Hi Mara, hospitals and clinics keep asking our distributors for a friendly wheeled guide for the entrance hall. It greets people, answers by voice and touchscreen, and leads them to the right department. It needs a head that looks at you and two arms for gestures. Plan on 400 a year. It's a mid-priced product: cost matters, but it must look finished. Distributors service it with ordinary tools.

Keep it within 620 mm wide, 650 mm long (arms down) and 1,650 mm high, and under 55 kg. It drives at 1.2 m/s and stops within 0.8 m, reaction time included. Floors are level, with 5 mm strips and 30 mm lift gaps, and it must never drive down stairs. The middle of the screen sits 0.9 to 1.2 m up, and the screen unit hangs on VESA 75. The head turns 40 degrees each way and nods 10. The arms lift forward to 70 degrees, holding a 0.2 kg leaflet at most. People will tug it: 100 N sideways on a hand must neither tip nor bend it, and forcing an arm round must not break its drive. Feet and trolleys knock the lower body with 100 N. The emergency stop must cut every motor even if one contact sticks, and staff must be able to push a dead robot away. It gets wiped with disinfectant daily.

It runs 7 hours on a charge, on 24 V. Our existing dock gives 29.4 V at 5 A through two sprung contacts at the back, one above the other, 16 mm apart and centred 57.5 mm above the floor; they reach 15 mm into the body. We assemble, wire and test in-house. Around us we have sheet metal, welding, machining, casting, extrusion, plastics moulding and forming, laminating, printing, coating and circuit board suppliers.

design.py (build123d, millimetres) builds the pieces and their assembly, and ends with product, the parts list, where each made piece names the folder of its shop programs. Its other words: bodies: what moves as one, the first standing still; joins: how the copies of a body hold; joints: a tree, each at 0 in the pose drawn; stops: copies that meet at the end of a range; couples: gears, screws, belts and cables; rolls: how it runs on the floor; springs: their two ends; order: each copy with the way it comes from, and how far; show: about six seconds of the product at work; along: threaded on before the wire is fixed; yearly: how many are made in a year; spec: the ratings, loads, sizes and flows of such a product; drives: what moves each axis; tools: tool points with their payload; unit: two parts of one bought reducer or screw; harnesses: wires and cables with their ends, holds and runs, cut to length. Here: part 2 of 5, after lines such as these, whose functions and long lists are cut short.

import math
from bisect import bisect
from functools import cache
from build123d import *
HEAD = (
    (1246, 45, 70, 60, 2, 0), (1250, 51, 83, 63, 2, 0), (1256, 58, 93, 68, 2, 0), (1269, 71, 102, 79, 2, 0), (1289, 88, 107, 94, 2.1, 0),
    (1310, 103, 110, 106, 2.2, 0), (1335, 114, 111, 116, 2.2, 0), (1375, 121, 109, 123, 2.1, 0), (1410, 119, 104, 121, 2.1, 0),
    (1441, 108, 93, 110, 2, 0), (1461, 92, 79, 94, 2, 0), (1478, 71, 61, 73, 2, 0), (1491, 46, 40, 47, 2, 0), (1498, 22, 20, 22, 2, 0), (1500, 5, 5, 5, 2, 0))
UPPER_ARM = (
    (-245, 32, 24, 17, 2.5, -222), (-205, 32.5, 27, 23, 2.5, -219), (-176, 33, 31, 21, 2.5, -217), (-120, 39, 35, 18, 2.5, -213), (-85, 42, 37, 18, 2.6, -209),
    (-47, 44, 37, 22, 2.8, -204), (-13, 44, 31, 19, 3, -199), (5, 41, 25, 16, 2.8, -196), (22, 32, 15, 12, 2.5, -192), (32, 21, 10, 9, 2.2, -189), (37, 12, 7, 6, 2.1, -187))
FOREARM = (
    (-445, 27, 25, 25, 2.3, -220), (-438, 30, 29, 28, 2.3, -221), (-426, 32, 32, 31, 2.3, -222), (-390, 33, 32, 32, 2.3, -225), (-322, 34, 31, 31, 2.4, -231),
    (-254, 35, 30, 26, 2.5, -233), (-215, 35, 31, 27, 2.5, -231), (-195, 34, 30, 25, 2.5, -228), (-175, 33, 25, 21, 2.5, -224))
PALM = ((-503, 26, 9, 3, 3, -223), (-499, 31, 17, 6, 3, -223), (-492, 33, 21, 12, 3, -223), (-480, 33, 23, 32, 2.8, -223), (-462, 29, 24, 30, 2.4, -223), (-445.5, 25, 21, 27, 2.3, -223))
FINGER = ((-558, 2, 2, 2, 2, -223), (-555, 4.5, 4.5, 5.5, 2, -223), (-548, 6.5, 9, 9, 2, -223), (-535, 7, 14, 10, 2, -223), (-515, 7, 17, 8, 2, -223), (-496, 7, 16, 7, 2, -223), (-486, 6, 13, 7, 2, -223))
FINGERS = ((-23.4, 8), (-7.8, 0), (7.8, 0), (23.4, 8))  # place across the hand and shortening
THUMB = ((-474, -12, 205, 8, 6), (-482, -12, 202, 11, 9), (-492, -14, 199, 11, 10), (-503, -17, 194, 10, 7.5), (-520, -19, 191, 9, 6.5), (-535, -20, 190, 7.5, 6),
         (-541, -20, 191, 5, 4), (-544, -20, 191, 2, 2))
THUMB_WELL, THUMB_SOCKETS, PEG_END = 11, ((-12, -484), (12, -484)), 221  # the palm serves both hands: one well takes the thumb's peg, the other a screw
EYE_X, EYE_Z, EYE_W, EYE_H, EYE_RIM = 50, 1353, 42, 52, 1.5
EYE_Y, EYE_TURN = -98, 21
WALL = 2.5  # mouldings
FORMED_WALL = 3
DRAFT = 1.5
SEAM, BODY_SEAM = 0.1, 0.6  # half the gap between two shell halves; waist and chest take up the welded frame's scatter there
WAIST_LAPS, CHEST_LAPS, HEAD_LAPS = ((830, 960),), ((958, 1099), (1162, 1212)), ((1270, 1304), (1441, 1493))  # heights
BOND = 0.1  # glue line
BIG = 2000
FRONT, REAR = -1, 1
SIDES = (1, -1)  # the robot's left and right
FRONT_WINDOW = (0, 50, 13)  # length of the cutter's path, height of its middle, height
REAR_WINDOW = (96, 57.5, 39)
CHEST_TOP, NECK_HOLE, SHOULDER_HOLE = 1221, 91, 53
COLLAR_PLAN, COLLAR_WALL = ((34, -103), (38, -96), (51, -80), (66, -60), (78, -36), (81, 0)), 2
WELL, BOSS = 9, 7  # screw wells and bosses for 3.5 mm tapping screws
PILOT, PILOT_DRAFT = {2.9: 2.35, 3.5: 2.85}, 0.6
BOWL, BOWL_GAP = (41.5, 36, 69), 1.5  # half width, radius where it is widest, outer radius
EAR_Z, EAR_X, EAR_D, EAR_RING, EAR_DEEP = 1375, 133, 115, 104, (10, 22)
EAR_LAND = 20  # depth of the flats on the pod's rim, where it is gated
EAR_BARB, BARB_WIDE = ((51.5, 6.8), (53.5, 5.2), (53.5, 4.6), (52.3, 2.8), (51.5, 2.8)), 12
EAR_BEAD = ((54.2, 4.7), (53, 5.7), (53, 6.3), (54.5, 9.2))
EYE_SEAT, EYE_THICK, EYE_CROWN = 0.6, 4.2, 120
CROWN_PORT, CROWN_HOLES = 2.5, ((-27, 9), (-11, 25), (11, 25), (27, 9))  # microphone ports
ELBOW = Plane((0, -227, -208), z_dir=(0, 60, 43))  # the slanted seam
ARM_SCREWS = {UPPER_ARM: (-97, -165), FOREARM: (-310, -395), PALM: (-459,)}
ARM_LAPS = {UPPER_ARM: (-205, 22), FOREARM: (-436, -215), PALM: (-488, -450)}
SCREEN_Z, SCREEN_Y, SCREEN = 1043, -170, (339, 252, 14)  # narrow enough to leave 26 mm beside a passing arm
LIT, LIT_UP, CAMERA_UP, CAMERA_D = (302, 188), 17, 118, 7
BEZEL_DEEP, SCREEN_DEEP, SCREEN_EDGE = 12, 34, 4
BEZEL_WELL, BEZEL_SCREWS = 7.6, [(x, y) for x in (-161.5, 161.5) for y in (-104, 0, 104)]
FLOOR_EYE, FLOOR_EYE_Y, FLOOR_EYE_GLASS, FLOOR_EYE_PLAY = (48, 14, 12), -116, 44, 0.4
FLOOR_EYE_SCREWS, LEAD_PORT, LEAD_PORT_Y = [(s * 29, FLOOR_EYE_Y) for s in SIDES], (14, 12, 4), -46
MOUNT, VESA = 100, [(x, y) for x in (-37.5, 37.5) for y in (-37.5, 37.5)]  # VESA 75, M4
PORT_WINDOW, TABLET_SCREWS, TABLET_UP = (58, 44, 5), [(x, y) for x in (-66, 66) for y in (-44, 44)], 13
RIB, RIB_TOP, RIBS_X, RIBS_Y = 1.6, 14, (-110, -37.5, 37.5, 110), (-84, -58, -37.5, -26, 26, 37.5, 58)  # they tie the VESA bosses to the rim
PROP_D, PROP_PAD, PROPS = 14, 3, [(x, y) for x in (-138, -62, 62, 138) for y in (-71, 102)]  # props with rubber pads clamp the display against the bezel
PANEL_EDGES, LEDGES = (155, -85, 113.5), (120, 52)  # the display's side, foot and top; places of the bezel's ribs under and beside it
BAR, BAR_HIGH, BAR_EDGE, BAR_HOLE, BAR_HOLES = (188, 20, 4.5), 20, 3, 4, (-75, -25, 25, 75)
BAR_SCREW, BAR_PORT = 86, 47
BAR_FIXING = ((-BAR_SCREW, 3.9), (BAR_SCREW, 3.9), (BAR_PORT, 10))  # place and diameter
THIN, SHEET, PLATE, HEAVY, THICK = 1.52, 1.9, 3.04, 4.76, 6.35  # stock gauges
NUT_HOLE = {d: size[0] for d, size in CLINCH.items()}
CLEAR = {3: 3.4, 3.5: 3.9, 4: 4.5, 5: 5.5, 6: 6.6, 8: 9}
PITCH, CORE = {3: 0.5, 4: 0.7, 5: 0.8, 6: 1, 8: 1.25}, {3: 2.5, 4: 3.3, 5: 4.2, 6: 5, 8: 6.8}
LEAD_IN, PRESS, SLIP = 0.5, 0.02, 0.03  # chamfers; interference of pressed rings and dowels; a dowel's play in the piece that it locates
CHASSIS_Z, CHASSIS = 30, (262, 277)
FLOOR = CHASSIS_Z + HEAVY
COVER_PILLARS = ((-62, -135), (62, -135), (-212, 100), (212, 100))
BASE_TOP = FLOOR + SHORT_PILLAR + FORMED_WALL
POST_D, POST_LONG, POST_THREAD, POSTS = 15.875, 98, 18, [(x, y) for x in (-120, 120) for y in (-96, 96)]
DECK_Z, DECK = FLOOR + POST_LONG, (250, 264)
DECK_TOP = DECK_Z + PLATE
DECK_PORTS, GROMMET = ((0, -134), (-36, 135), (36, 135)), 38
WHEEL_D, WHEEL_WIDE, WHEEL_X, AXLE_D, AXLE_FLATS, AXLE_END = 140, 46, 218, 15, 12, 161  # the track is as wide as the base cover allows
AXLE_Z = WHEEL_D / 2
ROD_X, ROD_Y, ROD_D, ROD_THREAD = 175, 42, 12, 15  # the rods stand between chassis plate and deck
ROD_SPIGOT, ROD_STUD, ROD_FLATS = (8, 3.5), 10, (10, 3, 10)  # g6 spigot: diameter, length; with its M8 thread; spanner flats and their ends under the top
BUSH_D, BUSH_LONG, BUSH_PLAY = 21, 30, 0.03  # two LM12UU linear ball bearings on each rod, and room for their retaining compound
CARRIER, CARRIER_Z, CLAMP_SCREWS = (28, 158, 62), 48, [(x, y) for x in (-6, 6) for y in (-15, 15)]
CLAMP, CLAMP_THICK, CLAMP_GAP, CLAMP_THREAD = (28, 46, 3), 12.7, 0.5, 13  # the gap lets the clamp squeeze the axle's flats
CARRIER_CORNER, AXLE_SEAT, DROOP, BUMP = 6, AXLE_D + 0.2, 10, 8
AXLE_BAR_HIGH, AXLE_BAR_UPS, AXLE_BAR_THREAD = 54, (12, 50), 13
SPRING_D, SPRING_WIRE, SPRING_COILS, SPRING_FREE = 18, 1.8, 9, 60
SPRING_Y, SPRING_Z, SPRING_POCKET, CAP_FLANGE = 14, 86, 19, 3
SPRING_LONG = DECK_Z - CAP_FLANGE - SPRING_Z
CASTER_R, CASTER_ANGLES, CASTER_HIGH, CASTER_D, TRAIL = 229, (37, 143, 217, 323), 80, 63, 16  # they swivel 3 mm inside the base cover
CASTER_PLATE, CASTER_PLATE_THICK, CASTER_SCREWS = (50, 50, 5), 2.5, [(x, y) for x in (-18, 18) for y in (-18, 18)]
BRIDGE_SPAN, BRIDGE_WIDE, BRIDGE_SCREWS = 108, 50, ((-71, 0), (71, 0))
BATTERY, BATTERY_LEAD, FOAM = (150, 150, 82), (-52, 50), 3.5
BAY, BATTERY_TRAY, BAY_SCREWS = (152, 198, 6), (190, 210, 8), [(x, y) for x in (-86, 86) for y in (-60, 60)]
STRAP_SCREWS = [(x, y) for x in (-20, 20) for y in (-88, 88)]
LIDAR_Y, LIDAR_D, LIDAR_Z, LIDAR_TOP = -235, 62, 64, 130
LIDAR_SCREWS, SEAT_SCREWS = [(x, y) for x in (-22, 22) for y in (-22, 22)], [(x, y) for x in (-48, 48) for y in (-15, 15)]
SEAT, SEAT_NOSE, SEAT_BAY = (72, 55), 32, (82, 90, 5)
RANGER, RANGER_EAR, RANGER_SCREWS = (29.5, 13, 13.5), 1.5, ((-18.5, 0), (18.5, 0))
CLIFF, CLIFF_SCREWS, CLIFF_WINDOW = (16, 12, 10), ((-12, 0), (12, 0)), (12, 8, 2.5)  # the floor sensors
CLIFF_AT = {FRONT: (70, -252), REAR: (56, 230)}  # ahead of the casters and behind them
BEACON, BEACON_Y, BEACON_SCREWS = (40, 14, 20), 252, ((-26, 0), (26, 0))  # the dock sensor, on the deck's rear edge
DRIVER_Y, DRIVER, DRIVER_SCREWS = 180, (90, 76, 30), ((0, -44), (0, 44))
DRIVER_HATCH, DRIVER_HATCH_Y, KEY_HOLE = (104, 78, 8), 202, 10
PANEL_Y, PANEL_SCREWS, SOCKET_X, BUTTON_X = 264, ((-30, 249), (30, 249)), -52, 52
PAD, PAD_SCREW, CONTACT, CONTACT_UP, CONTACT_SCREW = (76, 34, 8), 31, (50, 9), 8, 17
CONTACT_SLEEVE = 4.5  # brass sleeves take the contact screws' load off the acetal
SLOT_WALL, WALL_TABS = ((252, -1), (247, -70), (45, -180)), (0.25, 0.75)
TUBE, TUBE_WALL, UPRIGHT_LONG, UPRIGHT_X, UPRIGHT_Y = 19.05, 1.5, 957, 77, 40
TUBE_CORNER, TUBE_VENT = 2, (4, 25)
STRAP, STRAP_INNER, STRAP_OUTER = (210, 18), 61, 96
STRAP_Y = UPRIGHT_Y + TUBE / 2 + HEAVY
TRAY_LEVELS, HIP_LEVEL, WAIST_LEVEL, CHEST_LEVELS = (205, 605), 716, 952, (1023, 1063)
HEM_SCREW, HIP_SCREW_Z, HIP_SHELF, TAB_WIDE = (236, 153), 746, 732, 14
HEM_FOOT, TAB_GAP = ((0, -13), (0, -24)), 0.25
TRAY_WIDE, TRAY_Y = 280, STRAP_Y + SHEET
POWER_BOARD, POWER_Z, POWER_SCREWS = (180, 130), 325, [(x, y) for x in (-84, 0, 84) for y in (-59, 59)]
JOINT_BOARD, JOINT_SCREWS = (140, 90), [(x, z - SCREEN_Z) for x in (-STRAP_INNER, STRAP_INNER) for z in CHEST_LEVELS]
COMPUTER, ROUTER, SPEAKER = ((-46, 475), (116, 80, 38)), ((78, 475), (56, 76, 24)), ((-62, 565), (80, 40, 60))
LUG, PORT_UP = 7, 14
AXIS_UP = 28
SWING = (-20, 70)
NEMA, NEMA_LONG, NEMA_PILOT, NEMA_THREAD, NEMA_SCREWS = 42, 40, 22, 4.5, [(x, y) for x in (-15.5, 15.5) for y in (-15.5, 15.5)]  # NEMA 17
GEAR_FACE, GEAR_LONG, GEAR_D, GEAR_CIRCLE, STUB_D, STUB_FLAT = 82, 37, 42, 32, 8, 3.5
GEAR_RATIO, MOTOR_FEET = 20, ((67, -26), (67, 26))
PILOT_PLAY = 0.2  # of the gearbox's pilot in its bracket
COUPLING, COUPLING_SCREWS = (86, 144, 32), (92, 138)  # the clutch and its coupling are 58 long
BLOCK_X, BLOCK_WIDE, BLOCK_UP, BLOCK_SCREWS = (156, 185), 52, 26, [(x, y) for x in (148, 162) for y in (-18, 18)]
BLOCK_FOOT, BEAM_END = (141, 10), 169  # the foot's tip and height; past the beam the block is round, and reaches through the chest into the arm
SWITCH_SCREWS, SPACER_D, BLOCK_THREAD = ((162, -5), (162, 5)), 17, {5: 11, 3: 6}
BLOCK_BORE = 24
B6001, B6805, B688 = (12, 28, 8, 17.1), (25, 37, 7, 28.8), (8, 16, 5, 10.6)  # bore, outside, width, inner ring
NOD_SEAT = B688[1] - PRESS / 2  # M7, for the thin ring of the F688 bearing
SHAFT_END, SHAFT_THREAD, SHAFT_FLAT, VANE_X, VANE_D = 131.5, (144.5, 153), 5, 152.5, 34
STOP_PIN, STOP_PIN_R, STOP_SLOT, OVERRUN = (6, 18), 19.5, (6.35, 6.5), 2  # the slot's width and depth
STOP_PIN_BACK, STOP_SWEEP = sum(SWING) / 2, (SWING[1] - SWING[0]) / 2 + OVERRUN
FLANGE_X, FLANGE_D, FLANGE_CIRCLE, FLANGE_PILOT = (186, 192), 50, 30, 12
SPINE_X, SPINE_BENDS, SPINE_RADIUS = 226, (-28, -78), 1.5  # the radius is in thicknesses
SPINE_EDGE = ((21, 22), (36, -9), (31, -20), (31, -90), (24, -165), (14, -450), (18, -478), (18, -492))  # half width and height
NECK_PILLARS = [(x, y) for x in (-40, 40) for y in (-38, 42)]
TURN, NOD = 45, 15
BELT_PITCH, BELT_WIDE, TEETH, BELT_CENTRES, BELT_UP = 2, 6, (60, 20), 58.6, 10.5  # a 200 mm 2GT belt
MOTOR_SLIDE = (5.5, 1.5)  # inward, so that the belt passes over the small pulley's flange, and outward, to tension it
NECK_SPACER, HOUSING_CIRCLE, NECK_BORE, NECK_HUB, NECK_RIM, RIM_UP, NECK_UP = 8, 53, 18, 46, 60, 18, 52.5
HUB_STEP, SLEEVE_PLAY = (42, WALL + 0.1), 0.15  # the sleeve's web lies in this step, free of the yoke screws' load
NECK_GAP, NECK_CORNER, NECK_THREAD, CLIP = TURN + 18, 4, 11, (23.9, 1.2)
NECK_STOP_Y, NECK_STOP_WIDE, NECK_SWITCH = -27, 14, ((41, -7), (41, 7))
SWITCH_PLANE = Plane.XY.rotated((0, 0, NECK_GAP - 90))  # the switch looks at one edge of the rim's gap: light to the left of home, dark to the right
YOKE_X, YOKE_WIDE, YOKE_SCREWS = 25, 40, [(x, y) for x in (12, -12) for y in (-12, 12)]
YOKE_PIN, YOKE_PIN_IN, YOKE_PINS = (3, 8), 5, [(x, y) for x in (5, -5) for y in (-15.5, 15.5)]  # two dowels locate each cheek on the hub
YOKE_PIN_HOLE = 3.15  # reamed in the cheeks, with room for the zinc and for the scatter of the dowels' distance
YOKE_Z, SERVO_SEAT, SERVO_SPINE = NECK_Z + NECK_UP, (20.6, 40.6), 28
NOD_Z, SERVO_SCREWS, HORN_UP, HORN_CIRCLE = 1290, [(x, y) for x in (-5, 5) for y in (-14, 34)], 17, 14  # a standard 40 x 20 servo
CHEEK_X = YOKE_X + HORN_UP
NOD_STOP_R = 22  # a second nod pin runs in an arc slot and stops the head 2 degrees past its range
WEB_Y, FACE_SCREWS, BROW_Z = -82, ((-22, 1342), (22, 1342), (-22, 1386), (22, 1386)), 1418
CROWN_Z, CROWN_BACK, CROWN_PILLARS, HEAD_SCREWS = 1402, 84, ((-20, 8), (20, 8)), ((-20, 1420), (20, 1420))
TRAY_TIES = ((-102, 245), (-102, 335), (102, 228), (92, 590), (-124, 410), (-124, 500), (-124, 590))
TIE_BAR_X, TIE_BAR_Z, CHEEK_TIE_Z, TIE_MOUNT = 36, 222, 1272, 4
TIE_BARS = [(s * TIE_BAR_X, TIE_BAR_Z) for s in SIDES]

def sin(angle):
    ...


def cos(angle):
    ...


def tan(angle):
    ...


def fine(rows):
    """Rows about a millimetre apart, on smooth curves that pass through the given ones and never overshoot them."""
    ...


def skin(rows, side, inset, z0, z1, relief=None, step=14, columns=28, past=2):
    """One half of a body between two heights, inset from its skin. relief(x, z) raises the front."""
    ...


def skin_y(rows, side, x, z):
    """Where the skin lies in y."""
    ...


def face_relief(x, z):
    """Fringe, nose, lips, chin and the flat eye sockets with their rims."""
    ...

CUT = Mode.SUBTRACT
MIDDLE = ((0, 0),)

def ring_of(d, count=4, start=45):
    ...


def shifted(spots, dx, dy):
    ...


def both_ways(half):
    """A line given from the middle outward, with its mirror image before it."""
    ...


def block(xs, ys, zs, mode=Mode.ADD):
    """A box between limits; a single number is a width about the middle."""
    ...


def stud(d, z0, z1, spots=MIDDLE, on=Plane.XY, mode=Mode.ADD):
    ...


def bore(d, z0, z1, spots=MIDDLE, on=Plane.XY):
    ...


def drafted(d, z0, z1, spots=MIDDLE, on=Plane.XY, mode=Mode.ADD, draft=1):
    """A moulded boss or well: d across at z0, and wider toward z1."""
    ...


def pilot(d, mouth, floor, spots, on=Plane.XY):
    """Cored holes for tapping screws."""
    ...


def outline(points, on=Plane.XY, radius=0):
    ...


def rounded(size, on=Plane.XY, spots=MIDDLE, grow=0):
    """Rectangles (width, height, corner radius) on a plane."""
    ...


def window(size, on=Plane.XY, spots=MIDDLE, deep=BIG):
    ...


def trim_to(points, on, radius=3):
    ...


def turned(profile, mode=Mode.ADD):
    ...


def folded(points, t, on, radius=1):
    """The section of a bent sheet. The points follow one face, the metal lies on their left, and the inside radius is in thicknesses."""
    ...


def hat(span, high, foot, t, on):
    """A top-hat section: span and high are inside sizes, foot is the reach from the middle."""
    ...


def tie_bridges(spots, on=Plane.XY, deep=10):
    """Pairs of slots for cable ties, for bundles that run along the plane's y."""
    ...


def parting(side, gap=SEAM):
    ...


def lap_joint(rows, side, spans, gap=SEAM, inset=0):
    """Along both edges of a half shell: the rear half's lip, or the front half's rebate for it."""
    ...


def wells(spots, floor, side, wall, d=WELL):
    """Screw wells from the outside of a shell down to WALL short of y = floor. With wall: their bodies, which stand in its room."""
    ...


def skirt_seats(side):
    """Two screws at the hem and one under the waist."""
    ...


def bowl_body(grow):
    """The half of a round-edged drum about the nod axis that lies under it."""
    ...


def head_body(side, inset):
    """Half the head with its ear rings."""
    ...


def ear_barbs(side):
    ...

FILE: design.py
def eye_seat(s):
    return Plane((s * EYE_X, EYE_Y, EYE_Z), x_dir=(cos(EYE_TURN), s * sin(EYE_TURN), 0), z_dir=(s * sin(EYE_TURN), -cos(EYE_TURN), 0)).offset(-EYE_SEAT)


@cache
def make_face_shell():
    with BuildPart() as shell:
        add(head_body(FRONT, 0))
        split(bisect_by=parting(FRONT))
        with BuildPart(mode=CUT):
            add(head_body(FRONT, WALL))
            drafted(BOSS, -WEB_Y, 130, FACE_SCREWS, Plane.XZ, CUT)
        for x, z in FACE_SCREWS:
            pilot(3.5, -WEB_Y, face_relief(x, z) - skin_y(HEAD, FRONT, x, z) - WALL - 1.5, [(x, z)], Plane.XZ)
        add(bowl_body(BOWL_GAP), mode=CUT)
        for s in SIDES:
            with BuildSketch(eye_seat(s)):
                Ellipse(EYE_W / 2 / cos(EYE_TURN) + 0.6, EYE_H / 2 + 0.3)
            extrude(amount=10, dir=(0, -1, 0), mode=CUT)
        bore(3, 0, 200, [(0, BROW_Z)], Plane.XZ)  # pinhole of the forehead camera
        add(ear_barbs(FRONT))
        lap_joint(HEAD, FRONT, HEAD_LAPS)
    return shell.part


@cache
def head_rear_moulding():
    with BuildPart() as shell:
        add(head_body(REAR, 0))
        split(bisect_by=parting(REAR))
        with BuildPart(mode=CUT):
            add(head_body(REAR, WALL))
            wells(HEAD_SCREWS, CROWN_BACK, REAR, WALL)
        wells(HEAD_SCREWS, CROWN_BACK, REAR, 0)
        bore(CLEAR[4], -BIG, 0, HEAD_SCREWS, Plane.XZ)
        add(bowl_body(BOWL_GAP), mode=CUT)
        add(ear_barbs(REAR))
        lap_joint(HEAD, REAR, HEAD_LAPS)
    return shell.part


@cache
def make_head_rear():
    with BuildPart() as shell:
        add(head_rear_moulding())
        bore(CROWN_PORT, HEAD[-1][0] - 20, HEAD[-1][0], CROWN_HOLES)
    return shell.part


@cache
def make_eye():
    with BuildPart() as eye:
        with BuildSketch():
            Ellipse(EYE_W / 2 / cos(EYE_TURN), EYE_H / 2)
        extrude(amount=EYE_THICK + 1)
        with Locations((0, 0, EYE_THICK - EYE_CROWN)):
            Sphere(EYE_CROWN, rotation=(90, 0, 0), mode=Mode.INTERSECT)
    return eye.part


def ear_body(inset):
    with BuildPart(mode=Mode.PRIVATE) as body:
        drafted(EAR_D - 3 - 2 * inset, -inset, -EAR_DEEP[1] - 2 - inset, draft=6)
        fillet(body.edges().sort_by(Axis.Z)[-1], 3.5 - inset)
    return body.part


def ear_saddle():
    """The pod's rim follows the head."""
    with BuildSketch(Plane.XZ, mode=Mode.PRIVATE) as sketch:
        with BuildLine():
            r = EAR_D / 2 + 2
            ThreePointArc((-r, -EAR_DEEP[1]), (0, -EAR_DEEP[0]), (r, -EAR_DEEP[1]))
            Polyline((r, -EAR_DEEP[1]), (2 * r, -r), (2 * r, -2 * r), (-2 * r, -2 * r), (-2 * r, -r), (-r, -EAR_DEEP[1]))
        make_face()
    return sketch.sketch


@cache
def make_ear_pod():
    with BuildPart() as pod:
        add(ear_body(0))
        add(ear_body(WALL), mode=CUT)
        turned([(r, -deep) for r, deep in EAR_BEAD])
        for s in SIDES:  # two keys clock it on the upper barb
            block((s * (BARB_WIDE / 2 + 0.2), s * (BARB_WIDE / 2 + 1.7)), (EAR_RING / 2, EAR_BEAD[0][0]), (1 - WALL, -EAR_BEAD[2][1]))
        extrude(ear_saddle(), EAR_D, both=True, mode=CUT)
        split(bisect_by=Plane.XY.offset(-EAR_LAND))
    return pod.part


# ---------------------------------------------------------------- arms
def limb_bodies(rows, side, inset):
    """Half a limb. Shoulder and fingertips are closed and the other ends open; level ends lean for draft."""
    low = rows[0][0] + (inset if rows is PALM else -inset / 2)
    high = rows[-1][0] - (inset if rows is UPPER_ARM else -inset / 2)
    body = skin(rows, side, inset, low, high, step=4 if rows is PALM else 7, columns=20, past=8)
    for z, row, way in ((low, rows[0], 1), (high, rows[-1], -1)):
        body = body.split(Plane((0, row[5], z + way * 0.2), z_dir=(0, -side * tan(1), way)))
    fingers = [Pos(x, 0, short) * skin(FINGER, side, inset, FINGER[0][0] + 2 * inset, FINGER[-1][0], step=5, columns=10, past=12) for x, short in FINGERS if rows is PALM]
    return [body, *fingers]


def limb_beyond(rows, side, gap):
    """All that lies on the other side of a limb's parting, which is flat in the hand and curved in the arm."""
    if rows is PALM:
        return Solid.make_box(BIG, BIG, BIG, Plane((-BIG / 2, PALM[0][5] + side * gap - BIG * (side == REAR), -BIG / 2)))
    line = [(row[5] + side * gap, row[0]) for row in fine(rows)[::12]]
    line = [(line[0][0], line[0][1] - 60), *line, (rows[-1][5] + side * gap + 1, rows[-1][0] + 6), (rows[-1][5] + 6, rows[-1][0] + 60)]
    with BuildPart(mode=Mode.PRIVATE) as body:
        with BuildSketch(Plane.YZ):
            with BuildLine():
                Spline(*line)
                far = line[0][0] - side * 200
                Polyline(line[-1], (far, line[-1][1]), (far, line[0][1]), line[0])
            make_face()
        extrude(amount=200, both=True)
    return body.part


def limb_wells(rows):
    """A limb's screw wells: their diameter and their spots."""
    return [(WELL, [(0, z) for z in ARM_SCREWS[rows]]), *[(THUMB_WELL, THUMB_SOCKETS)] * (rows is PALM)]


def limb_half(rows, side):
    """The outer half (FRONT) has the bosses and the inner half (REAR) the screw wells; the spine lies between them."""
    screws = [spot for _, spots in limb_wells(rows) for spot in spots]
    with BuildPart() as shell:
        add(limb_bodies(rows, side, 0))
        if (rows, side) == (UPPER_ARM, REAR):  # its wells reach past the parting
            stud(WELL + 4 * WALL, SPINE_X - 20, SPINE_X + 1, screws, Plane.XZ)
        if (rows, side) == (PALM, REAR):
            stud(THUMB_WELL + 3 * WALL, SPINE_X - 4, SPINE_X + 0.2, THUMB_SOCKETS, Plane.XZ)
        with BuildPart(mode=CUT):
            add(limb_bodies(rows, side, WALL))
            add(limb_beyond(rows, side, SEAM))
            if side == FRONT:
                drafted(BOSS, SPINE_X + THICK, SPINE_X + 60, screws, Plane.XZ, CUT)
            else:
                for d, spots in limb_wells(rows):
                    wells(spots, -SPINE_X, side, WALL, d)
        if side == FRONT:
            for x, z in screws:
                pilot(3.5, SPINE_X + THICK, -skin_y(rows, side, x, z) - WALL - 1.5, [(x, z)], Plane.XZ)
        else:
            for d, spots in limb_wells(rows):
                wells(spots, -SPINE_X, side, 0, d)
            bore(CLEAR[3.5], 0, BIG, screws, Plane.XZ)
            if rows is UPPER_ARM:
                bore(SHOULDER_HOLE, 0, BIG, on=Plane.XZ)
        lap_joint(rows, side, [ARM_LAPS[rows]])
        if rows is UPPER_ARM:
            split(bisect_by=ELBOW.offset(SEAM))
        else:
            split(bisect_by=ELBOW.offset(-SEAM), keep=Keep.BOTTOM)
    return shell.part


@cache
def make_upper_arm_outer():
    return limb_half(UPPER_ARM, FRONT)


@cache
def make_upper_arm_inner():
    return limb_half(UPPER_ARM, REAR)


@cache
def make_forearm_outer():
    return limb_half(FOREARM, FRONT)


@cache
def make_forearm_inner():
    return limb_half(FOREARM, REAR)


@cache
def make_hand_back():
    return limb_half(PALM, FRONT)


@cache
def make_palm():
    return limb_half(PALM, REAR)


@cache
def make_left_thumb():
    table, rings = fine(THUMB), []
    for k in range(21):
        z, x, y, a, b = table[round((len(table) - 1) * k / 20)]
        points = [Vector(x + a * cos(45 * i), b * sin(45 * i) - y, z) for i in range(8)]
        rings.append(Wire([Edge.make_spline(points, periodic=True, parameters=list(range(9)))]))
    with BuildPart() as thumb:
        add(Solid.make_loft(rings))
        add(limb_bodies(PALM, REAR, -BOND)[0], mode=CUT)
        with BuildPart():
            drafted(THUMB_WELL - BOND, PEG_END, THUMB[-1][2] - 5, THUMB_SOCKETS[:1], Plane.XZ)
            add(limb_bodies(PALM, REAR, -3 * BOND)[0], mode=Mode.INTERSECT)
    return thumb.part


@cache
def make_right_thumb():
    left = make_left_thumb()
    with BuildPart() as thumb:
        mirror(left, about=Plane.YZ)
    return thumb.part


# ---------------------------------------------------------------- screen, drawn face up with its back on z = 0
def tub(size, rim, floor, inset, edge):
    """A drafted box from its rim to its floor, with a rounded edge."""
    way = 1 if floor > rim else -1
    with BuildPart(mode=Mode.PRIVATE) as body:
        deep = abs(floor - rim) - inset
        loft([rounded(size, Plane.XY.offset(z), grow=-inset - shrink) for z, shrink in ((rim, 0), (rim + way * deep, deep * tan(DRAFT)))], ruled=True)
        fillet(body.edges().group_by(Axis.Z)[-1 if way > 0 else 0], edge - inset)
    return body.part


SCREEN_SEAM, GLASS_Z = SCREEN_DEEP - BEZEL_DEEP, SCREEN_DEEP - WALL
PROP_TOP = GLASS_Z - 5 - PROP_PAD
BAR_SEAT = Plane((0, SCREEN[1] / 2 - SCREEN_SEAM / 2 * tan(DRAFT), SCREEN_SEAM / 2), x_dir=(1, 0, 0), z_dir=(0, cos(DRAFT), -sin(DRAFT)))


@cache
def make_screen_bezel():
    with BuildPart() as bezel:
        add(tub(SCREEN, SCREEN_SEAM, SCREEN_DEEP, 0, SCREEN_EDGE))
        add(tub(SCREEN, SCREEN_SEAM, SCREEN_DEEP, WALL, SCREEN_EDGE), mode=CUT)
        window((*LIT, 1), spots=[(0, LIT_UP)])
        bore(CAMERA_D, 0, SCREEN_DEEP, [(0, CAMERA_UP)])
        drafted(BOSS - 0.5, SCREEN_SEAM, SCREEN_DEEP - WALL, BEZEL_SCREWS)
        pilot(3.5, SCREEN_SEAM, SCREEN_DEEP - WALL, BEZEL_SCREWS)
        for s in SIDES:
            block((s * LEDGES[0], s * (LEDGES[0] + RIB)), (PANEL_EDGES[1] - BOND, 1 - SCREEN[1] / 2), (GLASS_Z - 3, GLASS_Z))
            for y in (-LEDGES[1], LEDGES[1]):
                block((s * (PANEL_EDGES[0] + 0.3), s * (SCREEN[0] / 2 - 1)), (y - RIB / 2, y + RIB / 2), (GLASS_Z - 3, GLASS_Z))
    return bezel.part


@cache
def screen_back_moulding():
    with BuildPart() as back:
        add(tub(SCREEN, SCREEN_SEAM, 0, 0, SCREEN_EDGE))
        with BuildPart(mode=CUT):
            add(tub(SCREEN, SCREEN_SEAM, 0, WALL, SCREEN_EDGE))
            drafted(BEZEL_WELL + 2 * WALL, SCREEN_SEAM, 0, BEZEL_SCREWS, mode=CUT)
            rib = both_ways([(RIB / 2, 0), (RIB / 2 - RIB_TOP * tan(PILOT_DRAFT), RIB_TOP)])
            for plane, places in ((Plane.XZ, RIBS_X), (Plane.YZ, RIBS_Y)):
                for place in places:
                    extrude(outline(shifted(rib, place, 0), plane), SCREEN[0], both=True, mode=CUT)
        drafted(BEZEL_WELL, SCREEN_SEAM - WALL, 0, BEZEL_SCREWS, mode=CUT)
        window(PORT_WINDOW)
        window(LEAD_PORT, spots=[(0, LEAD_PORT_Y)])
        half, deep = FLOOR_EYE_GLASS / 2 + FLOOR_EYE_PLAY, FLOOR_EYE[2] + 2 * FLOOR_EYE_PLAY
        notch = both_ways([(half, SCREEN_SEAM - deep), (half + deep * tan(2 * DRAFT), SCREEN_SEAM)])
        extrude(outline(notch, Plane.XZ.offset(SCREEN[1] / 2)), 2 * WALL, both=True, mode=CUT)
        drafted(10, RIB_TOP, WALL, VESA)
        bore(5, 0, RIB_TOP, VESA)
        drafted(PROP_D, PROP_TOP, WALL, PROPS, draft=PILOT_DRAFT)
        drafted(PROP_D - 2 * RIB, WALL, PROP_TOP, PROPS, mode=CUT, draft=PILOT_DRAFT)
        drafted(6, WALL + TABLET_UP, WALL, [*TABLET_SCREWS, *FLOOR_EYE_SCREWS])
        pilot(2.9, WALL + TABLET_UP, WALL, [*TABLET_SCREWS, *FLOOR_EYE_SCREWS])
        bore(CLEAR[3.5], 0, SCREEN_SEAM, BEZEL_SCREWS)
    return back.part


@cache
def make_screen_back():
    with BuildPart() as back:
        add(screen_back_moulding())
        for x, d in BAR_FIXING:
            bore(d, -4, 1, [(x, 0)], BAR_SEAT)
    return back.part


@cache
def microphone_bar_moulding():
    screws = [(s * BAR_SCREW, 0) for s in SIDES]
    with BuildPart() as bar:
        add(tub(BAR, 0, BAR_HIGH, 0, BAR_EDGE))
        add(tub(BAR, 0, BAR_HIGH, COLLAR_WALL, BAR_EDGE), mode=CUT)
        drafted(BOSS - 0.5, 0, BAR_HIGH - COLLAR_WALL, screws)
        pilot(3.5, 0, BAR_HIGH - COLLAR_WALL, screws)
    return bar.part


@cache
def make_microphone_bar():
    with BuildPart() as bar:
        add(microphone_bar_moulding())
        bore(BAR_HOLE, 0, BAR[1], [(x, BAR_HIGH / 2) for x in BAR_HOLES], Plane.XZ)
    return bar.part


# ---------------------------------------------------------------- chassis
def about(angle, spots, reach):
    """Spots of a piece that stands at a reach from the middle, turned by an angle from straight ahead."""
    return [(x * cos(angle) - (y - reach) * sin(angle), x * sin(angle) + (y - reach) * cos(angle)) for x, y in spots]


RODS = [(s * ROD_X, y) for s in SIDES for y in (-ROD_Y, ROD_Y)]
SPRINGS = [(s * ROD_X, y) for s in SIDES for y in (-SPRING_Y, SPRING_Y)]
CLIFFS = [(s * x, y) for x, y in CLIFF_AT.values() for s in SIDES]
CLIFF_SPOTS = [spot for at in CLIFFS for spot in shifted(CLIFF_SCREWS, *at)]
BRIDGE_SPOTS = [spot for angle in CASTER_ANGLES for spot in about(angle, BRIDGE_SCREWS, CASTER_R)]

CHASSIS_M4 = [*COVER_PILLARS, *shifted(SEAT_SCREWS, 0, LIDAR_Y), *shifted(DRIVER_SCREWS, 0, DRIVER_Y)]


@cache
def make_chassis_plate():
    """Wheels, casters, battery and lidar come out downward through its openings."""
    with BuildPart() as plate:
        with BuildSketch():
            Ellipse(*CHASSIS)
        extrude(amount=HEAVY)
        inner, outer, long, neck = WHEEL_X - WHEEL_WIDE / 2 - 5, WHEEL_X + WHEEL_WIDE / 2 + 4, WHEEL_D / 2 + 2, CLAMP[1] / 2 + 2
        well = both_ways([(neck, AXLE_END - 4), (neck, inner), (long, inner), (long, outer)])
        for s in SIDES:
            extrude(outline([(s * y, x) for x, y in well], radius=5), HEAVY, both=True, mode=CUT)
        half, wide, r = BRIDGE_SPAN / 2 + 2 * PLATE + 1, BRIDGE_WIDE / 2 + 3, BRIDGE_SPAN / 2 - 3
        bay = both_ways([(half, -BRIDGE_SPAN), (half, wide), (wide, r)])
        for angle in CASTER_ANGLES:
            extrude(outline(about(angle, bay, CASTER_R), radius=5), HEAVY, both=True, mode=CUT)
        window(BAY)
        window(SEAT_BAY, spots=[(0, LIDAR_Y - 6)])
        bore(CLEAR[8], 0, HEAVY, POSTS)
        bore(ROD_SPIGOT[0], 0, HEAVY, RODS)  # reamed H7
        window(CLIFF_WINDOW, spots=CLIFFS)
        bore(3, 0, HEAVY, CLIFF_SPOTS)
        bore(CLEAR[4], 0, HEAVY, PANEL_SCREWS)
        bore(5, 0, HEAVY, [*BRIDGE_SPOTS, *BAY_SCREWS])
        bore(4, 0, HEAVY, CHASSIS_M4)
    return plate.part


@cache
def make_caster_bridge():
    with BuildPart() as bridge:
        extrude(hat(BRIDGE_SPAN, CASTER_HIGH - CHASSIS_Z + PLATE, BRIDGE_SCREWS[-1][0] + 8, PLATE, Plane.XZ), BRIDGE_WIDE / 2, both=True)
        bore(CLEAR[5], 0, PLATE, BRIDGE_SCREWS)
        bore(4, 0, CASTER_HIGH, CASTER_SCREWS)
    return bridge.part


@cache
def make_post():
    r = POST_D / 2
    with BuildPart() as post:
        turned([(0, 0), (r - LEAD_IN, 0), (r, LEAD_IN), (r, POST_LONG - LEAD_IN), (r - LEAD_IN, POST_LONG), (0, POST_LONG)])
        for end in (Plane.XY, Plane((0, 0, POST_LONG), z_dir=(0, 0, -1))):
            tapped(8, POST_THREAD, on=end)
    return post.part


def tapped(d, deep, spots=MIDDLE, on=Plane.XY):
    """Blind tapped holes along the plane's z, drilled three pitches deeper."""
    bore(d, 0, deep, spots, on)
    bore(CORE[d], 0, deep + 3 * PITCH[d], spots, on)


CLAMP_RECESS, AXLE_ROOF = AXLE_Z - AXLE_FLATS / 2 + CLAMP_GAP - CARRIER_Z, AXLE_Z + AXLE_FLATS / 2 - CARRIER_Z


@cache
def make_wheel_carrier():
    """It rests on the axle's upper flat; clamp and bearings go in from below, the springs from above."""
    high = CARRIER[2]
    with BuildPart() as carrier:
        extrude(rounded((*CARRIER[:2], CARRIER_CORNER)), high)
        block(BIG, CLAMP[1] + 1, (0, CLAMP_RECESS), CUT)
        block(BIG, AXLE_SEAT, (0, AXLE_ROOF), CUT)
        with Locations(*[Plane((0, s * ROD_Y, 0), z_dir=(0, 0, -1)) for s in SIDES]):
            CounterSinkHole((BUSH_D + BUSH_PLAY) / 2, BUSH_D / 2 + LEAD_IN, 2 * BUSH_LONG, 90)
        bore(ROD_D + 1, 0, high, [(0, s * ROD_Y) for s in SIDES])
        bore(SPRING_POCKET, SPRING_Z - CARRIER_Z, high, [(0, s * SPRING_Y) for s in SIDES])
        tapped(5, CLAMP_THREAD, CLAMP_SCREWS, Plane.XY.offset(CLAMP_RECESS))
        for s in SIDES:  # either end takes the axle bar, so one piece serves left and right
            tapped(6, AXLE_BAR_THREAD, [(up, 0) for up in AXLE_BAR_UPS], Plane((0, s * CARRIER[1] / 2, 0), x_dir=(0, 0, 1), z_dir=(0, -s, 0)))
    return carrier.part


AXLE_BAR_SPOTS = [(s * ROD_X, up) for s in SIDES for up in AXLE_BAR_UPS]


@cache
def make_axle_bar():
    with BuildPart() as bar:
        extrude(rounded((2 * ROD_X + CARRIER[0] - CARRIER_CORNER, AXLE_BAR_HIGH, 4), spots=[(0, CARRIER[2] / 2)]), HEAVY)
        bore(CLEAR[6], 0, HEAVY, AXLE_BAR_SPOTS)
    return bar.part


@cache
def make_axle_clamp():
    with BuildPart() as clamp:
        extrude(rounded(CLAMP), CLAMP_THICK)
        bore(CLEAR[5], 0, CLAMP_THICK, CLAMP_SCREWS)
    return clamp.part


def spring_cap_profile():
    """It hangs under the deck. Its stem guides the spring and is the bump stop."""
    stem, out = SPRING_LONG - BUMP, SPRING_D / 2 - SPRING_WIRE - 0.5
    return [(0, CAP_FLANGE), (SPRING_D / 2 + 1, CAP_FLANGE), (SPRING_D / 2 + 1, 0), (out, 0), (out, 2 - stem), (out - 2, -stem), (0, -stem)]


@cache
def make_spring_cap():
    with BuildPart() as cap:
        turned(spring_cap_profile())
        tapped(6, ROD_THREAD, on=Plane((0, 0, CAP_FLANGE), z_dir=(0, 0, -1)))
    return cap.part


@cache
def make_wheel_spring():  # the coil is drawn as its envelope
    return tube_ring(SPRING_D, SPRING_D - 2 * SPRING_WIRE, SPRING_LONG)


@cache
def make_battery_tray():
    with BuildPart() as tray:
        extrude(rounded(BATTERY_TRAY), SHEET)
        bore(CLEAR[4], 0, SHEET, STRAP_SCREWS)
        bore(CLEAR[5], 0, SHEET, BAY_SCREWS)
    return tray.part


@cache
def make_battery_strap():
    with BuildPart() as strap:
        extrude(hat(BATTERY[1] + 1, BATTERY[2] + FOAM, STRAP_SCREWS[-1][1] + 8, THIN, Plane.YZ), 30, both=True)
        bore(NUT_HOLE[4], 0, THIN, STRAP_SCREWS)
    return strap.part


SEAT_Z = CHASSIS_Z - SHEET


@cache
def make_lidar_seat():
    """Its nose carries the front ranger."""
    top, eye = LIDAR_Z - SEAT_Z, FRONT_WINDOW[1] - SEAT_Z
    with BuildPart() as seat:
        extrude(hat(SEAT[0], top - SHEET, SEAT_SCREWS[-1][0] + 7, SHEET, Plane.XZ), SEAT[1] / 2, both=True)
        extrude(folded([(0, top), (-SEAT_NOSE, top), (-SEAT_NOSE, eye - 9)], SHEET, Plane.YZ), RANGER_SCREWS[1][0] + 6.5, both=True)
        bore(CLEAR[4], 0, SHEET, SEAT_SCREWS)
        bore(CLEAR[3], 0, LIDAR_Z, LIDAR_SCREWS)
        bore(NUT_HOLE[3], 0, SEAT_NOSE, shifted(RANGER_SCREWS, 0, eye), Plane.XZ)
        window((14, 9, 2), Plane.XZ, [(0, eye)])
    return seat.part


PANEL_UP = REAR_WINDOW[1] - FLOOR


@cache
def make_charge_panel():
    with BuildPart() as panel:
        extrude(folded([(-23, 0), (0, 0), (0, PANEL_UP + 21)], SHEET, Plane.YZ), 72, both=True)
        bore(NUT_HOLE[4], 0, SHEET, shifted(PANEL_SCREWS, 0, -PANEL_Y))
        bore(8.2, 0, SHEET, [(SOCKET_X, PANEL_UP)], Plane.XZ)
        bore(19.2, 0, SHEET, [(BUTTON_X, PANEL_UP)], Plane.XZ)
        bore(NUT_HOLE[3], 0, SHEET, [(s * PAD_SCREW, PANEL_UP) for s in SIDES], Plane.XZ)
        window((2 * CONTACT_SCREW + 12, 2 * CONTACT_UP + 10, 3), Plane.XZ, [(0, PANEL_UP)])
    return panel.part


CONTACT_SPOTS = [(x, y) for y in (CONTACT_UP, -CONTACT_UP) for x in (-CONTACT_SCREW, CONTACT_SCREW)]


@cache
def make_contact_block():
    with BuildPart() as pad:
        extrude(rounded((*PAD[:2], 4)), PAD[2])
        bore(CONTACT_SLEEVE + 0.1, 0, PAD[2], CONTACT_SPOTS)
        bore(CLEAR[3], 0, PAD[2], [(s * PAD_SCREW, 0) for s in SIDES])
    return pad.part


@cache
def make_dock_contact():
    with BuildPart() as contact:
        with BuildSketch():
            SlotOverall(*CONTACT)
        extrude(amount=HEAVY)
        bore(3, 0, HEAVY, [(s * CONTACT_SCREW, 0) for s in SIDES])
    return contact.part


def wall_tabs():
    """Planes on the top edge of the slot wall's long faces: x points inward, z along the wall."""
    out = []
    for s in SIDES:
        a, b = (Vector(s * x, y, DECK_Z) for x, y in SLOT_WALL[1:])
        inward = (b - a).normalized().cross(Vector(0, 0, s))
        out += [Plane(a + (b - a) * share, x_dir=inward, z_dir=inward.cross(Vector(0, 0, 1))) for share in WALL_TABS]
    return out


WALL_SCREWS = [tuple(tab.origin + tab.x_dir * 11)[:2] for tab in wall_tabs()]


@cache
def make_slot_wall():
    with BuildPart() as wall:
        extrude(folded(both_ways(SLOT_WALL[::-1]), THIN, Plane.XY.offset(BASE_TOP + 0.7)), DECK_Z - BASE_TOP - 2.2, dir=(0, 0, 1))
        for tab in wall_tabs():
            extrude(outline([(-1, 0), (3, 0), (3, -5), (-1, -5)], tab), 12, both=True, mode=CUT)
            extrude(folded([(17, 0), (0, 0), (0, -6)], THIN, tab), 10, both=True)
        bore(NUT_HOLE[3], DECK_Z - THIN, DECK_Z, WALL_SCREWS)
    return wall.part


def bracket_seat(seat, level):
    """For a screw seat on the skirt: the plane under it at that level, with y outward; the seat's height over it; and the skirt's lean."""
    spot, normal = seat.origin - seat.z_dir * (FORMED_WALL + TAB_GAP), seat.z_dir
    return Plane((spot.X, spot.Y, level), x_dir=(normal.Y, -normal.X, 0), z_dir=(0, 0, 1)), spot.Z - level, math.degrees(math.asin(normal.Z))


HEM_SEATS = [bracket_seat(seat, DECK_TOP) for side in (FRONT, REAR) for seat in skirt_seats(side)[:2]]
HEM_SPOTS = [tuple(plane.from_local_coords(spot))[:2] for plane, _, _ in HEM_SEATS for spot in HEM_FOOT]


@cache
def make_deck():
    with BuildPart() as deck:
        with BuildSketch():
            Ellipse(*DECK)
        extrude(amount=PLATE)
        window((2 * WHEEL_WIDE + 10, 98, 6), spots=[(s * (WHEEL_X + WHEEL_WIDE / 2), 0) for s in SIDES])
        window((100, 130, 10))
        bore(GROMMET, 0, PLATE, DECK_PORTS)
        bore(CLEAR[8], 0, PLATE, POSTS)
        bore(CLEAR[3], 0, PLATE, WALL_SCREWS)
        bore(CLEAR[6], 0, PLATE, [*RODS, *SPRINGS])
        bore(3, 0, PLATE, [*HEM_SPOTS, *shifted(BEACON_SCREWS, 0, BEACON_Y)])
        window(DRIVER_HATCH, spots=[(0, DRIVER_HATCH_Y)])
        bore(KEY_HOLE, 0, PLATE, shifted(DRIVER_SCREWS[:1], 0, DRIVER_Y))
    return deck.part


def tab_line(high, lean):
    """The outer face of a tab that leans with the skirt, from its root to its tip, and the plane of its screw."""
    return [(high * tan(lean), 0), (-TAB_WIDE / 2 * sin(lean), high + TAB_WIDE / 2 * cos(lean))], Plane((0, 0, high), z_dir=(0, cos(lean), sin(lean)))


@cache
def make_hem_bracket():
    line, seat = tab_line(*HEM_SEATS[0][1:])
    with BuildPart() as bracket:
        extrude(folded([(HEM_FOOT[-1][1] - 7, 0), *line], PLATE, Plane.YZ), TAB_WIDE / 2, both=True)
        bore(CLEAR[3], 0, PLATE, HEM_FOOT)
        bore(NUT_HOLE[4], -PLATE, 0, on=seat)
    return bracket.part


HIP_SEAT = bracket_seat(skirt_seats(REAR)[2], HIP_SHELF)


@cache
def make_hip_bracket():
    line, seat = tab_line(*HIP_SEAT[1:])
    back, drop, half = STRAP_Y + SHEET - HIP_SEAT[0].origin.Y, HIP_LEVEL - HIP_SHELF, STRAP_INNER + 9
    with BuildPart() as bracket:
        extrude(folded([(back, drop - 8), (back, 0), *line], SHEET, Plane.YZ), half, both=True)
        trim_to(both_ways([(TAB_WIDE / 2, 20), (TAB_WIDE / 2, -12), (half, back + 16), (half, back - 20)]), Plane.XY)
        bore(CLEAR[4], 0, BIG, [(s * STRAP_INNER, drop) for s in SIDES], Plane.XZ)
        bore(NUT_HOLE[4], -SHEET, 0, on=seat)
    return bracket.part


# ---------------------------------------------------------------- frame
@cache
def make_frame_foot():
    with BuildPart() as foot:
        extrude(rounded((2 * POSTS[-1][0] + 28, 2 * POSTS[-1][1] + 28, 14)), PLATE)
        window((100, 130, 10))
        window((100, 120, 14), spots=[(s * 145, 0) for s in SIDES])
        bore(CLEAR[8], 0, PLATE, POSTS)
    return foot.part


def square_tube(long):
    with BuildPart() as tube:
        extrude(rounded((TUBE, TUBE, TUBE_CORNER)), long)
        extrude(rounded((TUBE, TUBE, TUBE_CORNER), grow=-TUBE_WALL), long, mode=CUT)
        bore(TUBE_VENT[0], 0, TUBE, [(0, TUBE_VENT[1])], Plane.XZ)
    return tube.part


@cache
def make_upright():
    return square_tube(UPRIGHT_LONG)


@cache
def make_rung():
    return square_tube(2 * UPRIGHT_Y - TUBE)


@cache
def make_cross_strap():
    with BuildPart() as strap:
        extrude(rounded((*STRAP, 3)), HEAVY)
        bore(4, 0, HEAVY, [(s * x, 0) for s in SIDES for x in (STRAP_INNER, STRAP_OUTER)])
    return strap.part


@cache
def make_shoulder_beam():
    with BuildPart() as beam:
        extrude(outline(both_ways([(92, -58), (BEAM_END, -BLOCK_WIDE / 2), (BEAM_END, BLOCK_WIDE / 2), (92, 58)]), radius=4), THICK)
        window((56, 80, 10))
        bore(4, 0, THICK, [*NECK_PILLARS, *both_ways(MOTOR_FEET)])
        bore(CLEAR[5], 0, THICK, both_ways(BLOCK_SCREWS))
    return beam.part


def lugs(unit):
    """The two screws of a unit on the tray, as (x, z)."""
    (x, z), size = unit
    return [(x + s * (size[0] / 2 + LUG), z) for s in SIDES]


UNIT_SPOTS = [spot for unit in (COMPUTER, ROUTER, SPEAKER) for spot in lugs(unit)]
TRAY_NUTS = [*UNIT_SPOTS, *TIE_BARS, *shifted(POWER_SCREWS, 0, POWER_Z)]
TRAY_SPOTS = [(s * STRAP_INNER, z) for z in TRAY_LEVELS for s in SIDES]


@cache
def make_electronics_tray():
    half, (low, high) = TRAY_WIDE / 2, TRAY_LEVELS
    with BuildPart() as tray:
        extrude(folded([(half, TRAY_Y - 14), (half, TRAY_Y), (-half, TRAY_Y), (-half, TRAY_Y - 14)], SHEET, Plane.XY.offset(low - 10)), high - low + 20, dir=(0, 0, 1))
        bore(CLEAR[4], -BIG, 0, TRAY_SPOTS, Plane.XZ)
        bore(NUT_HOLE[4], -BIG, 0, TRAY_NUTS, Plane.XZ)
        window((130, 70, 8), Plane.XZ, [(0, POWER_Z)])
        window((90, 60, 8), Plane.XZ, [COMPUTER[0]])
        tie_bridges(TRAY_TIES, Plane.XZ, BIG)
    return tray.part


MOUNT_HIGH = -SCREEN_Y - SCREEN_DEEP - STRAP_Y


@cache
def make_screen_bracket():
    with BuildPart() as bracket:
        extrude(hat(MOUNT - 2 * SHEET, MOUNT_HIGH - SHEET, STRAP_INNER + 8, SHEET, Plane.XZ), MOUNT / 2, both=True)
        bore(CLEAR[4], 0, SHEET, JOINT_SCREWS)
        bore(CLEAR[4], 0, MOUNT_HIGH, VESA)
        window(PORT_WINDOW)
        window((LEAD_PORT[0] + 2, 2 * LEAD_PORT[1], LEAD_PORT[2]), spots=[(0, LEAD_PORT_Y - LEAD_PORT[1] / 2 + 1)])
    return bracket.part


# ---------------------------------------------------------------- shoulder, drawn along x with its axis on z = 0
@cache
def make_motor_bracket():
    with BuildPart() as bracket:
        extrude(folded([(MOTOR_FEET[0][0] - 8, -AXIS_UP), (GEAR_FACE + PLATE, -AXIS_UP), (GEAR_FACE + PLATE, GEAR_D / 2 + 2)], PLATE, Plane.XZ), MOTOR_FEET[1][1] + 7, both=True)
        bore(NEMA_PILOT + PILOT_PLAY, 0, GEAR_FACE + PLATE, on=Plane.YZ)
        bore(CLEAR[3], 0, GEAR_FACE + PLATE, ring_of(GEAR_CIRCLE), Plane.YZ)
        bore(CLEAR[4], -AXIS_UP, 0, MOTOR_FEET)
    return bracket.part


def seat_faces():
    return Plane.YZ.offset(BLOCK_X[1]), Plane((BLOCK_X[0], 0, 0), z_dir=(-1, 0, 0))


@cache
def make_shoulder_block():
    with BuildPart() as housing:
        block((BLOCK_X[0], BEAM_END), BLOCK_WIDE, (-AXIS_UP, BLOCK_UP))
        block((BLOCK_FOOT[0], BEAM_END), BLOCK_WIDE, (-AXIS_UP, BLOCK_FOOT[1] - AXIS_UP))
        stud(FLANGE_D, *BLOCK_X, on=Plane.YZ)
        bore(BLOCK_BORE, *BLOCK_X, on=Plane.YZ)
        with Locations(*seat_faces()):
            CounterSinkHole((B6001[1] - PRESS) / 2, B6001[1] / 2 + LEAD_IN, B6001[2], 90)  # N7, for 6001 bearings
        tapped(5, BLOCK_THREAD[5], BLOCK_SCREWS, Plane.XY.offset(-AXIS_UP))
        tapped(3, BLOCK_THREAD[3], SWITCH_SCREWS, Plane((0, 0, BLOCK_UP), x_dir=(1, 0, 0), z_dir=(0, 0, -1)))
        with BuildSketch(seat_faces()[0]):
            with BuildLine(mode=Mode.PRIVATE):
                path = CenterArc((0, 0), STOP_PIN_R, 270 - STOP_SWEEP, 2 * STOP_SWEEP)
            SlotArc(path, STOP_SLOT[0])
        extrude(amount=-STOP_SLOT[1], mode=CUT)
    return housing.part


FLANGE_SCREWS = ring_of(FLANGE_CIRCLE, start=0)
STOP_PIN_HOLES = [(s * STOP_PIN_R * sin(STOP_PIN_BACK), -STOP_PIN_R * cos(STOP_PIN_BACK)) for s in SIDES]  # for a left and a right arm


def shoulder_shaft_profile():
    """From the stub in the coupling to the flange: an M12 x 1 thread, the bearing seats and the shoulder."""
    stub, r, neck, flange, pilot = STUB_D / 2, B6001[0] / 2, SPACER_D / 2, FLANGE_D / 2, FLANGE_PILOT / 2
    (t0, t1), (f0, f1), c = SHAFT_THREAD, FLANGE_X, LEAD_IN
    return [(0, SHAFT_END), (stub - c, SHAFT_END), (stub, SHAFT_END + c), (stub, t0), (r - 0.8, t0), (r, t0 + 0.8), (r, t1), (SHAFT_FLAT - 0.1, t1), (SHAFT_FLAT - 0.1, t1 + 2), (r, t1 + 2),
            (r, BLOCK_X[1]), (neck, BLOCK_X[1]), (neck, f0), (flange, f0), (flange, f1), (pilot, f1), (pilot, f1 + 2), (pilot - c, f1 + 2 + c), (0, f1 + 2 + c)]


@cache
def make_shoulder_shaft():
    with BuildPart() as shaft:
        turned(shoulder_shaft_profile())
        block(BIG, (SHAFT_FLAT, 10), (SHAFT_END, SHAFT_THREAD[1] + 1), CUT)
        block(BIG, (STUB_FLAT, 10), (SHAFT_END, COUPLING[1]), CUT)
        bore(4, *FLANGE_X, FLANGE_SCREWS)
        bore(STOP_PIN[0] - PRESS, *FLANGE_X, STOP_PIN_HOLES)
    return shaft.part


def tube_ring(outer, inner, long):
    with BuildPart() as ring:
        stud(outer, 0, long)
        bore(inner, 0, long)
    return ring.part


@cache
def make_bearing_spacer():
    return tube_ring(SPACER_D, B6001[0] + 0.2, BLOCK_X[1] - BLOCK_X[0] - 2 * B6001[2])


@cache
def make_vane_spacer():
    return tube_ring(SPACER_D, B6001[0] + 0.2, BLOCK_X[0] - VANE_X)


def sector(inner, outer, start, end, z0, z1, corner=0):
    """Cuts a rim back to a radius between two angles."""
    with BuildSketch(Plane.XY.offset(z0), mode=Mode.PRIVATE) as sketch:
        Polygon((0, 0), *((2 * outer * cos(a), 2 * outer * sin(a)) for a in (start, (start + end) / 2, end)), align=None)
        Circle(inner, mode=CUT)
        if corner:
            fillet(sketch.vertices().sort_by_distance((0, 0, 0))[:2], corner)
    extrude(sketch.sketch, z1 - z0, dir=(0, 0, 1), mode=CUT)


@cache
def make_home_vane():
    """Its notch lights the switch: the edge is home, and light or dark tells which way home lies. It bears no load."""
    with BuildPart() as vane:
        stud(VANE_D, 0, THIN)
        with BuildSketch():
            Circle(B6001[0] / 2 + 0.1)
            with Locations((0, SHAFT_FLAT + 0.1)):
                Rectangle(VANE_D, 5, align=(Align.CENTER, Align.MIN), mode=CUT)
        extrude(amount=THIN, mode=CUT)
        sector(VANE_D / 2 - 6, VANE_D / 2, 90 + 2 * SWING[0], 90, 0, THIN, 1.5)
    return vane.part


@cache
def make_arm_spine():
    """Drawn like the arm's shells."""
    top, tip = SPINE_EDGE[0][1], SPINE_EDGE[-1][1]
    with BuildPart() as spine:
        line = [(-SPINE_X, tip), (-SPINE_X, SPINE_BENDS[1]), (-FLANGE_X[1], SPINE_BENDS[0]), (-FLANGE_X[1], top)]
        extrude(folded(line, THICK, Plane.YZ, SPINE_RADIUS), FLANGE_D, both=True)
        trim_to(both_ways(SPINE_EDGE), Plane.XZ, 6)
        bore(FLANGE_PILOT + 0.3, 0, BIG, on=Plane.XZ)
        bore(CLEAR[4], 0, BIG, FLANGE_SCREWS, Plane.XZ)
        bore(STOP_PIN[0] + SLIP, 0, BIG, STOP_PIN_HOLES, Plane.XZ)
        bore(CLEAR[3.5], 0, BIG, [(0, z) for heights in ARM_SCREWS.values() for z in heights], Plane.XZ)
        bore(CLEAR[3.5], 0, BIG, THUMB_SOCKETS, Plane.XZ)
    return spine.part


# ---------------------------------------------------------------- neck, drawn with the plate's underside on z = 0
HOUSING_DEEP = 2 * B6805[2] + NECK_SPACER


@cache
def make_neck_plate():
    with BuildPart() as plate:
        extrude(outline(both_ways([(50, -46), (50, 50), (24, BELT_CENTRES + 23)]), radius=5), PLATE)
        bore(B6805[1] - 3, 0, PLATE)
        bore(CLEAR[4], 0, PLATE, [*NECK_PILLARS, *ring_of(HOUSING_CIRCLE)])
        slide, middle = sum(MOTOR_SLIDE), BELT_CENTRES + (MOTOR_SLIDE[1] - MOTOR_SLIDE[0]) / 2
        window((NEMA_PILOT + 0.5, NEMA_PILOT + 0.5 + slide, NEMA_PILOT / 2), spots=[(0, middle)])
        window((CLEAR[3], CLEAR[3] + slide, 1.6), spots=shifted(NEMA_SCREWS, 0, middle))
        bore(3, 0, PLATE, NECK_SWITCH, SWITCH_PLANE)
        # The stop is a tab, bent up between two reliefs; the spindle's rim meets its edges 4 degrees past the range.
        root = NECK_STOP_Y + 2 * PLATE
        window((NECK_STOP_WIDE + 7, 30, 1.5), spots=[(0, root - 15)])
        extrude(folded([(NECK_STOP_Y - PLATE, RIM_UP + 3), (NECK_STOP_Y - PLATE, 0), (root, 0)], PLATE, Plane.YZ), NECK_STOP_WIDE / 2, both=True)
    return plate.part


def neck_housing_profile():
    seat, flange, end = B6805[1] / 2, HOUSING_CIRCLE / 2 + 4.5, -HOUSING_DEEP - 2
    return [(seat + LEAD_IN, 0), (flange, 0), (flange, -8), (seat + 4, -8), (seat + 4, end), (seat - 1, end), (seat - 1, -HOUSING_DEEP), (seat, -HOUSING_DEEP), (seat, -LEAD_IN)]


@cache
def make_neck_housing():
    with BuildPart() as housing:
        turned(neck_housing_profile())
        bore(4, -8, 0, ring_of(HOUSING_CIRCLE))
    return housing.part


@cache
def make_neck_spacer():
    return tube_ring(B6805[1] - 0.2, B6805[1] - 4, NECK_SPACER)


@cache
def make_spindle_spacer():
    return tube_ring(B6805[3] - 0.4, B6805[0] + 0.2, NECK_SPACER)


def neck_shaft_profile():
    """From the circlip groove (DIN 471, 25 mm) up to the hub; the thin rim is the home vane and the stop."""
    r, hole, groove, end = B6805[0] / 2, NECK_BORE / 2, -HOUSING_DEEP, -HOUSING_DEEP - 4
    step, ledge = HUB_STEP[0] / 2, NECK_UP - HUB_STEP[1]
    return [(hole, end), (r - LEAD_IN, end), (r, end + LEAD_IN), (r, groove - CLIP[1] - 0.1), (CLIP[0] / 2, groove - CLIP[1] - 0.1), (CLIP[0] / 2, groove), (r, groove), (r, RIM_UP),
            (NECK_RIM / 2, RIM_UP), (NECK_RIM / 2, RIM_UP + 2), (NECK_HUB / 2, RIM_UP + 2), (NECK_HUB / 2, ledge), (step, ledge), (step, NECK_UP - LEAD_IN), (step - LEAD_IN, NECK_UP), (hole, NECK_UP)]


@cache
def make_neck_shaft():
    with BuildPart() as shaft:
        turned(neck_shaft_profile())
        sector(NECK_HUB / 2 + 0.5, NECK_RIM / 2, -90 - NECK_GAP, NECK_GAP - 90, RIM_UP, RIM_UP + 2, NECK_CORNER)
        tapped(4, NECK_THREAD, YOKE_SCREWS, Plane((0, 0, NECK_UP), z_dir=(0, 0, -1)))
        bore(YOKE_PIN[0] - PRESS, NECK_UP - YOKE_PIN_IN - 1, NECK_UP, YOKE_PINS)
    return shaft.part


def yoke_cheek(top, half=YOKE_WIDE / 2):
    extrude(folded([(0.5, 0), (YOKE_X, 0), (YOKE_X, NOD_Z - YOKE_Z + top)], PLATE, Plane.XZ), half, both=True)
    bore(NECK_BORE + 2, 0, PLATE)
    bore(CLEAR[4], 0, PLATE, YOKE_SCREWS[:2])
    bore(YOKE_PIN_HOLE, 0, PLATE, YOKE_PINS[:2])


@cache
def make_servo_cheek():
    """Its seat is open to the rear: the servo slides in sideways, and its lead never has to pass the plate."""
    up, top, half = NOD_Z - YOKE_Z, 42, YOKE_WIDE / 2
    with BuildPart() as cheek:
        yoke_cheek(top, SERVO_SPINE)
        trim_to([(half, -1), (half, up + top), (-SERVO_SPINE, up + top), (-SERVO_SPINE, up - 18), (-half, up - 30), (-half, -1)], Plane.YZ, 0)
        window((SERVO_SEAT[0] + half, SERVO_SEAT[1], 0.5), Plane.YZ, [(half / 2, up + 10)])
        bore(3, 0, YOKE_X, shifted(SERVO_SCREWS, 0, up), Plane.YZ)
    return cheek.part


@cache
def make_idler_cheek():
    with BuildPart() as cheek:
        yoke_cheek(NOD_STOP_R + 10)
        bore(CLEAR[4], 0, YOKE_X, [(0, NOD_Z - YOKE_Z + up) for up in (0, NOD_STOP_R)], Plane.YZ)
        tie_bridges([(0, CHEEK_TIE_Z - YOKE_Z)], Plane.YZ.offset(YOKE_X))
    return cheek.part


NOD_PIN = CHEEK_X + PLATE + 1 - YOKE_X


def nod_pin_profile():
    hole, r, shoulder = CLEAR[4] / 2, B688[0] / 2, NOD_PIN - B688[2]
    return [(hole, 0), (r + 1, 0), (r + 1, shoulder), (r, shoulder), (r, NOD_PIN - 0.5), (r - 0.3, NOD_PIN - 0.2), (hole, NOD_PIN - 0.2)]


@cache
def make_nod_pin():
    with BuildPart() as pin:
        turned(nod_pin_profile())
    return pin.part


BROW_SCREWS = [(s * 12, BROW_Z) for s in SIDES]

@cache
def make_head_frame():
    out, top = CHEEK_X + PLATE, BROW_Z + 12
    with BuildPart() as frame:
        extrude(folded([(-out, 15), (-out, WEB_Y), (out, WEB_Y), (out, 15)], PLATE, Plane.XY.offset(NOD_Z - 15)), top - NOD_Z + 15, dir=(0, 0, 1))
        trim_to([(15, NOD_Z - 15), (15, NOD_Z + NOD_STOP_R + 12), (WEB_Y + 24, NOD_Z + 60), (WEB_Y + PLATE, NOD_Z + 60), (WEB_Y + PLATE, top), (WEB_Y, top),
                 (WEB_Y, NOD_Z + 6), (WEB_Y + 24, NOD_Z + 6), (-18, NOD_Z - 15)], Plane.YZ, 0)
        for s in SIDES:
            block((s * 31, s * out), BIG, (NOD_Z + 60, top), CUT)
        window((24, 60, 8), Plane.XZ, [(0, NOD_Z + 50)])
        window((14, 10, 2), Plane.XZ, [(0, BROW_Z)])
        bore(CLEAR[3.5], 0, BIG, FACE_SCREWS, Plane.XZ)
        bore(CLEAR[3], 0, BIG, BROW_SCREWS, Plane.XZ)
        bore(CLEAR[3], 0, out, shifted(ring_of(HORN_CIRCLE), 0, NOD_Z), Plane.YZ)
        bore(NOD_SEAT, -out, 0, [(0, NOD_Z)], Plane.YZ)
        with BuildSketch(Plane.YZ):
            with BuildLine(mode=Mode.PRIVATE):
                path = CenterArc((0, NOD_Z), NOD_STOP_R, 91 - NOD, 2 * NOD - 2)
            SlotArc(path, B688[0] + 2.4)
        extrude(amount=out, dir=(-1, 0, 0), mode=CUT)
    return frame.part
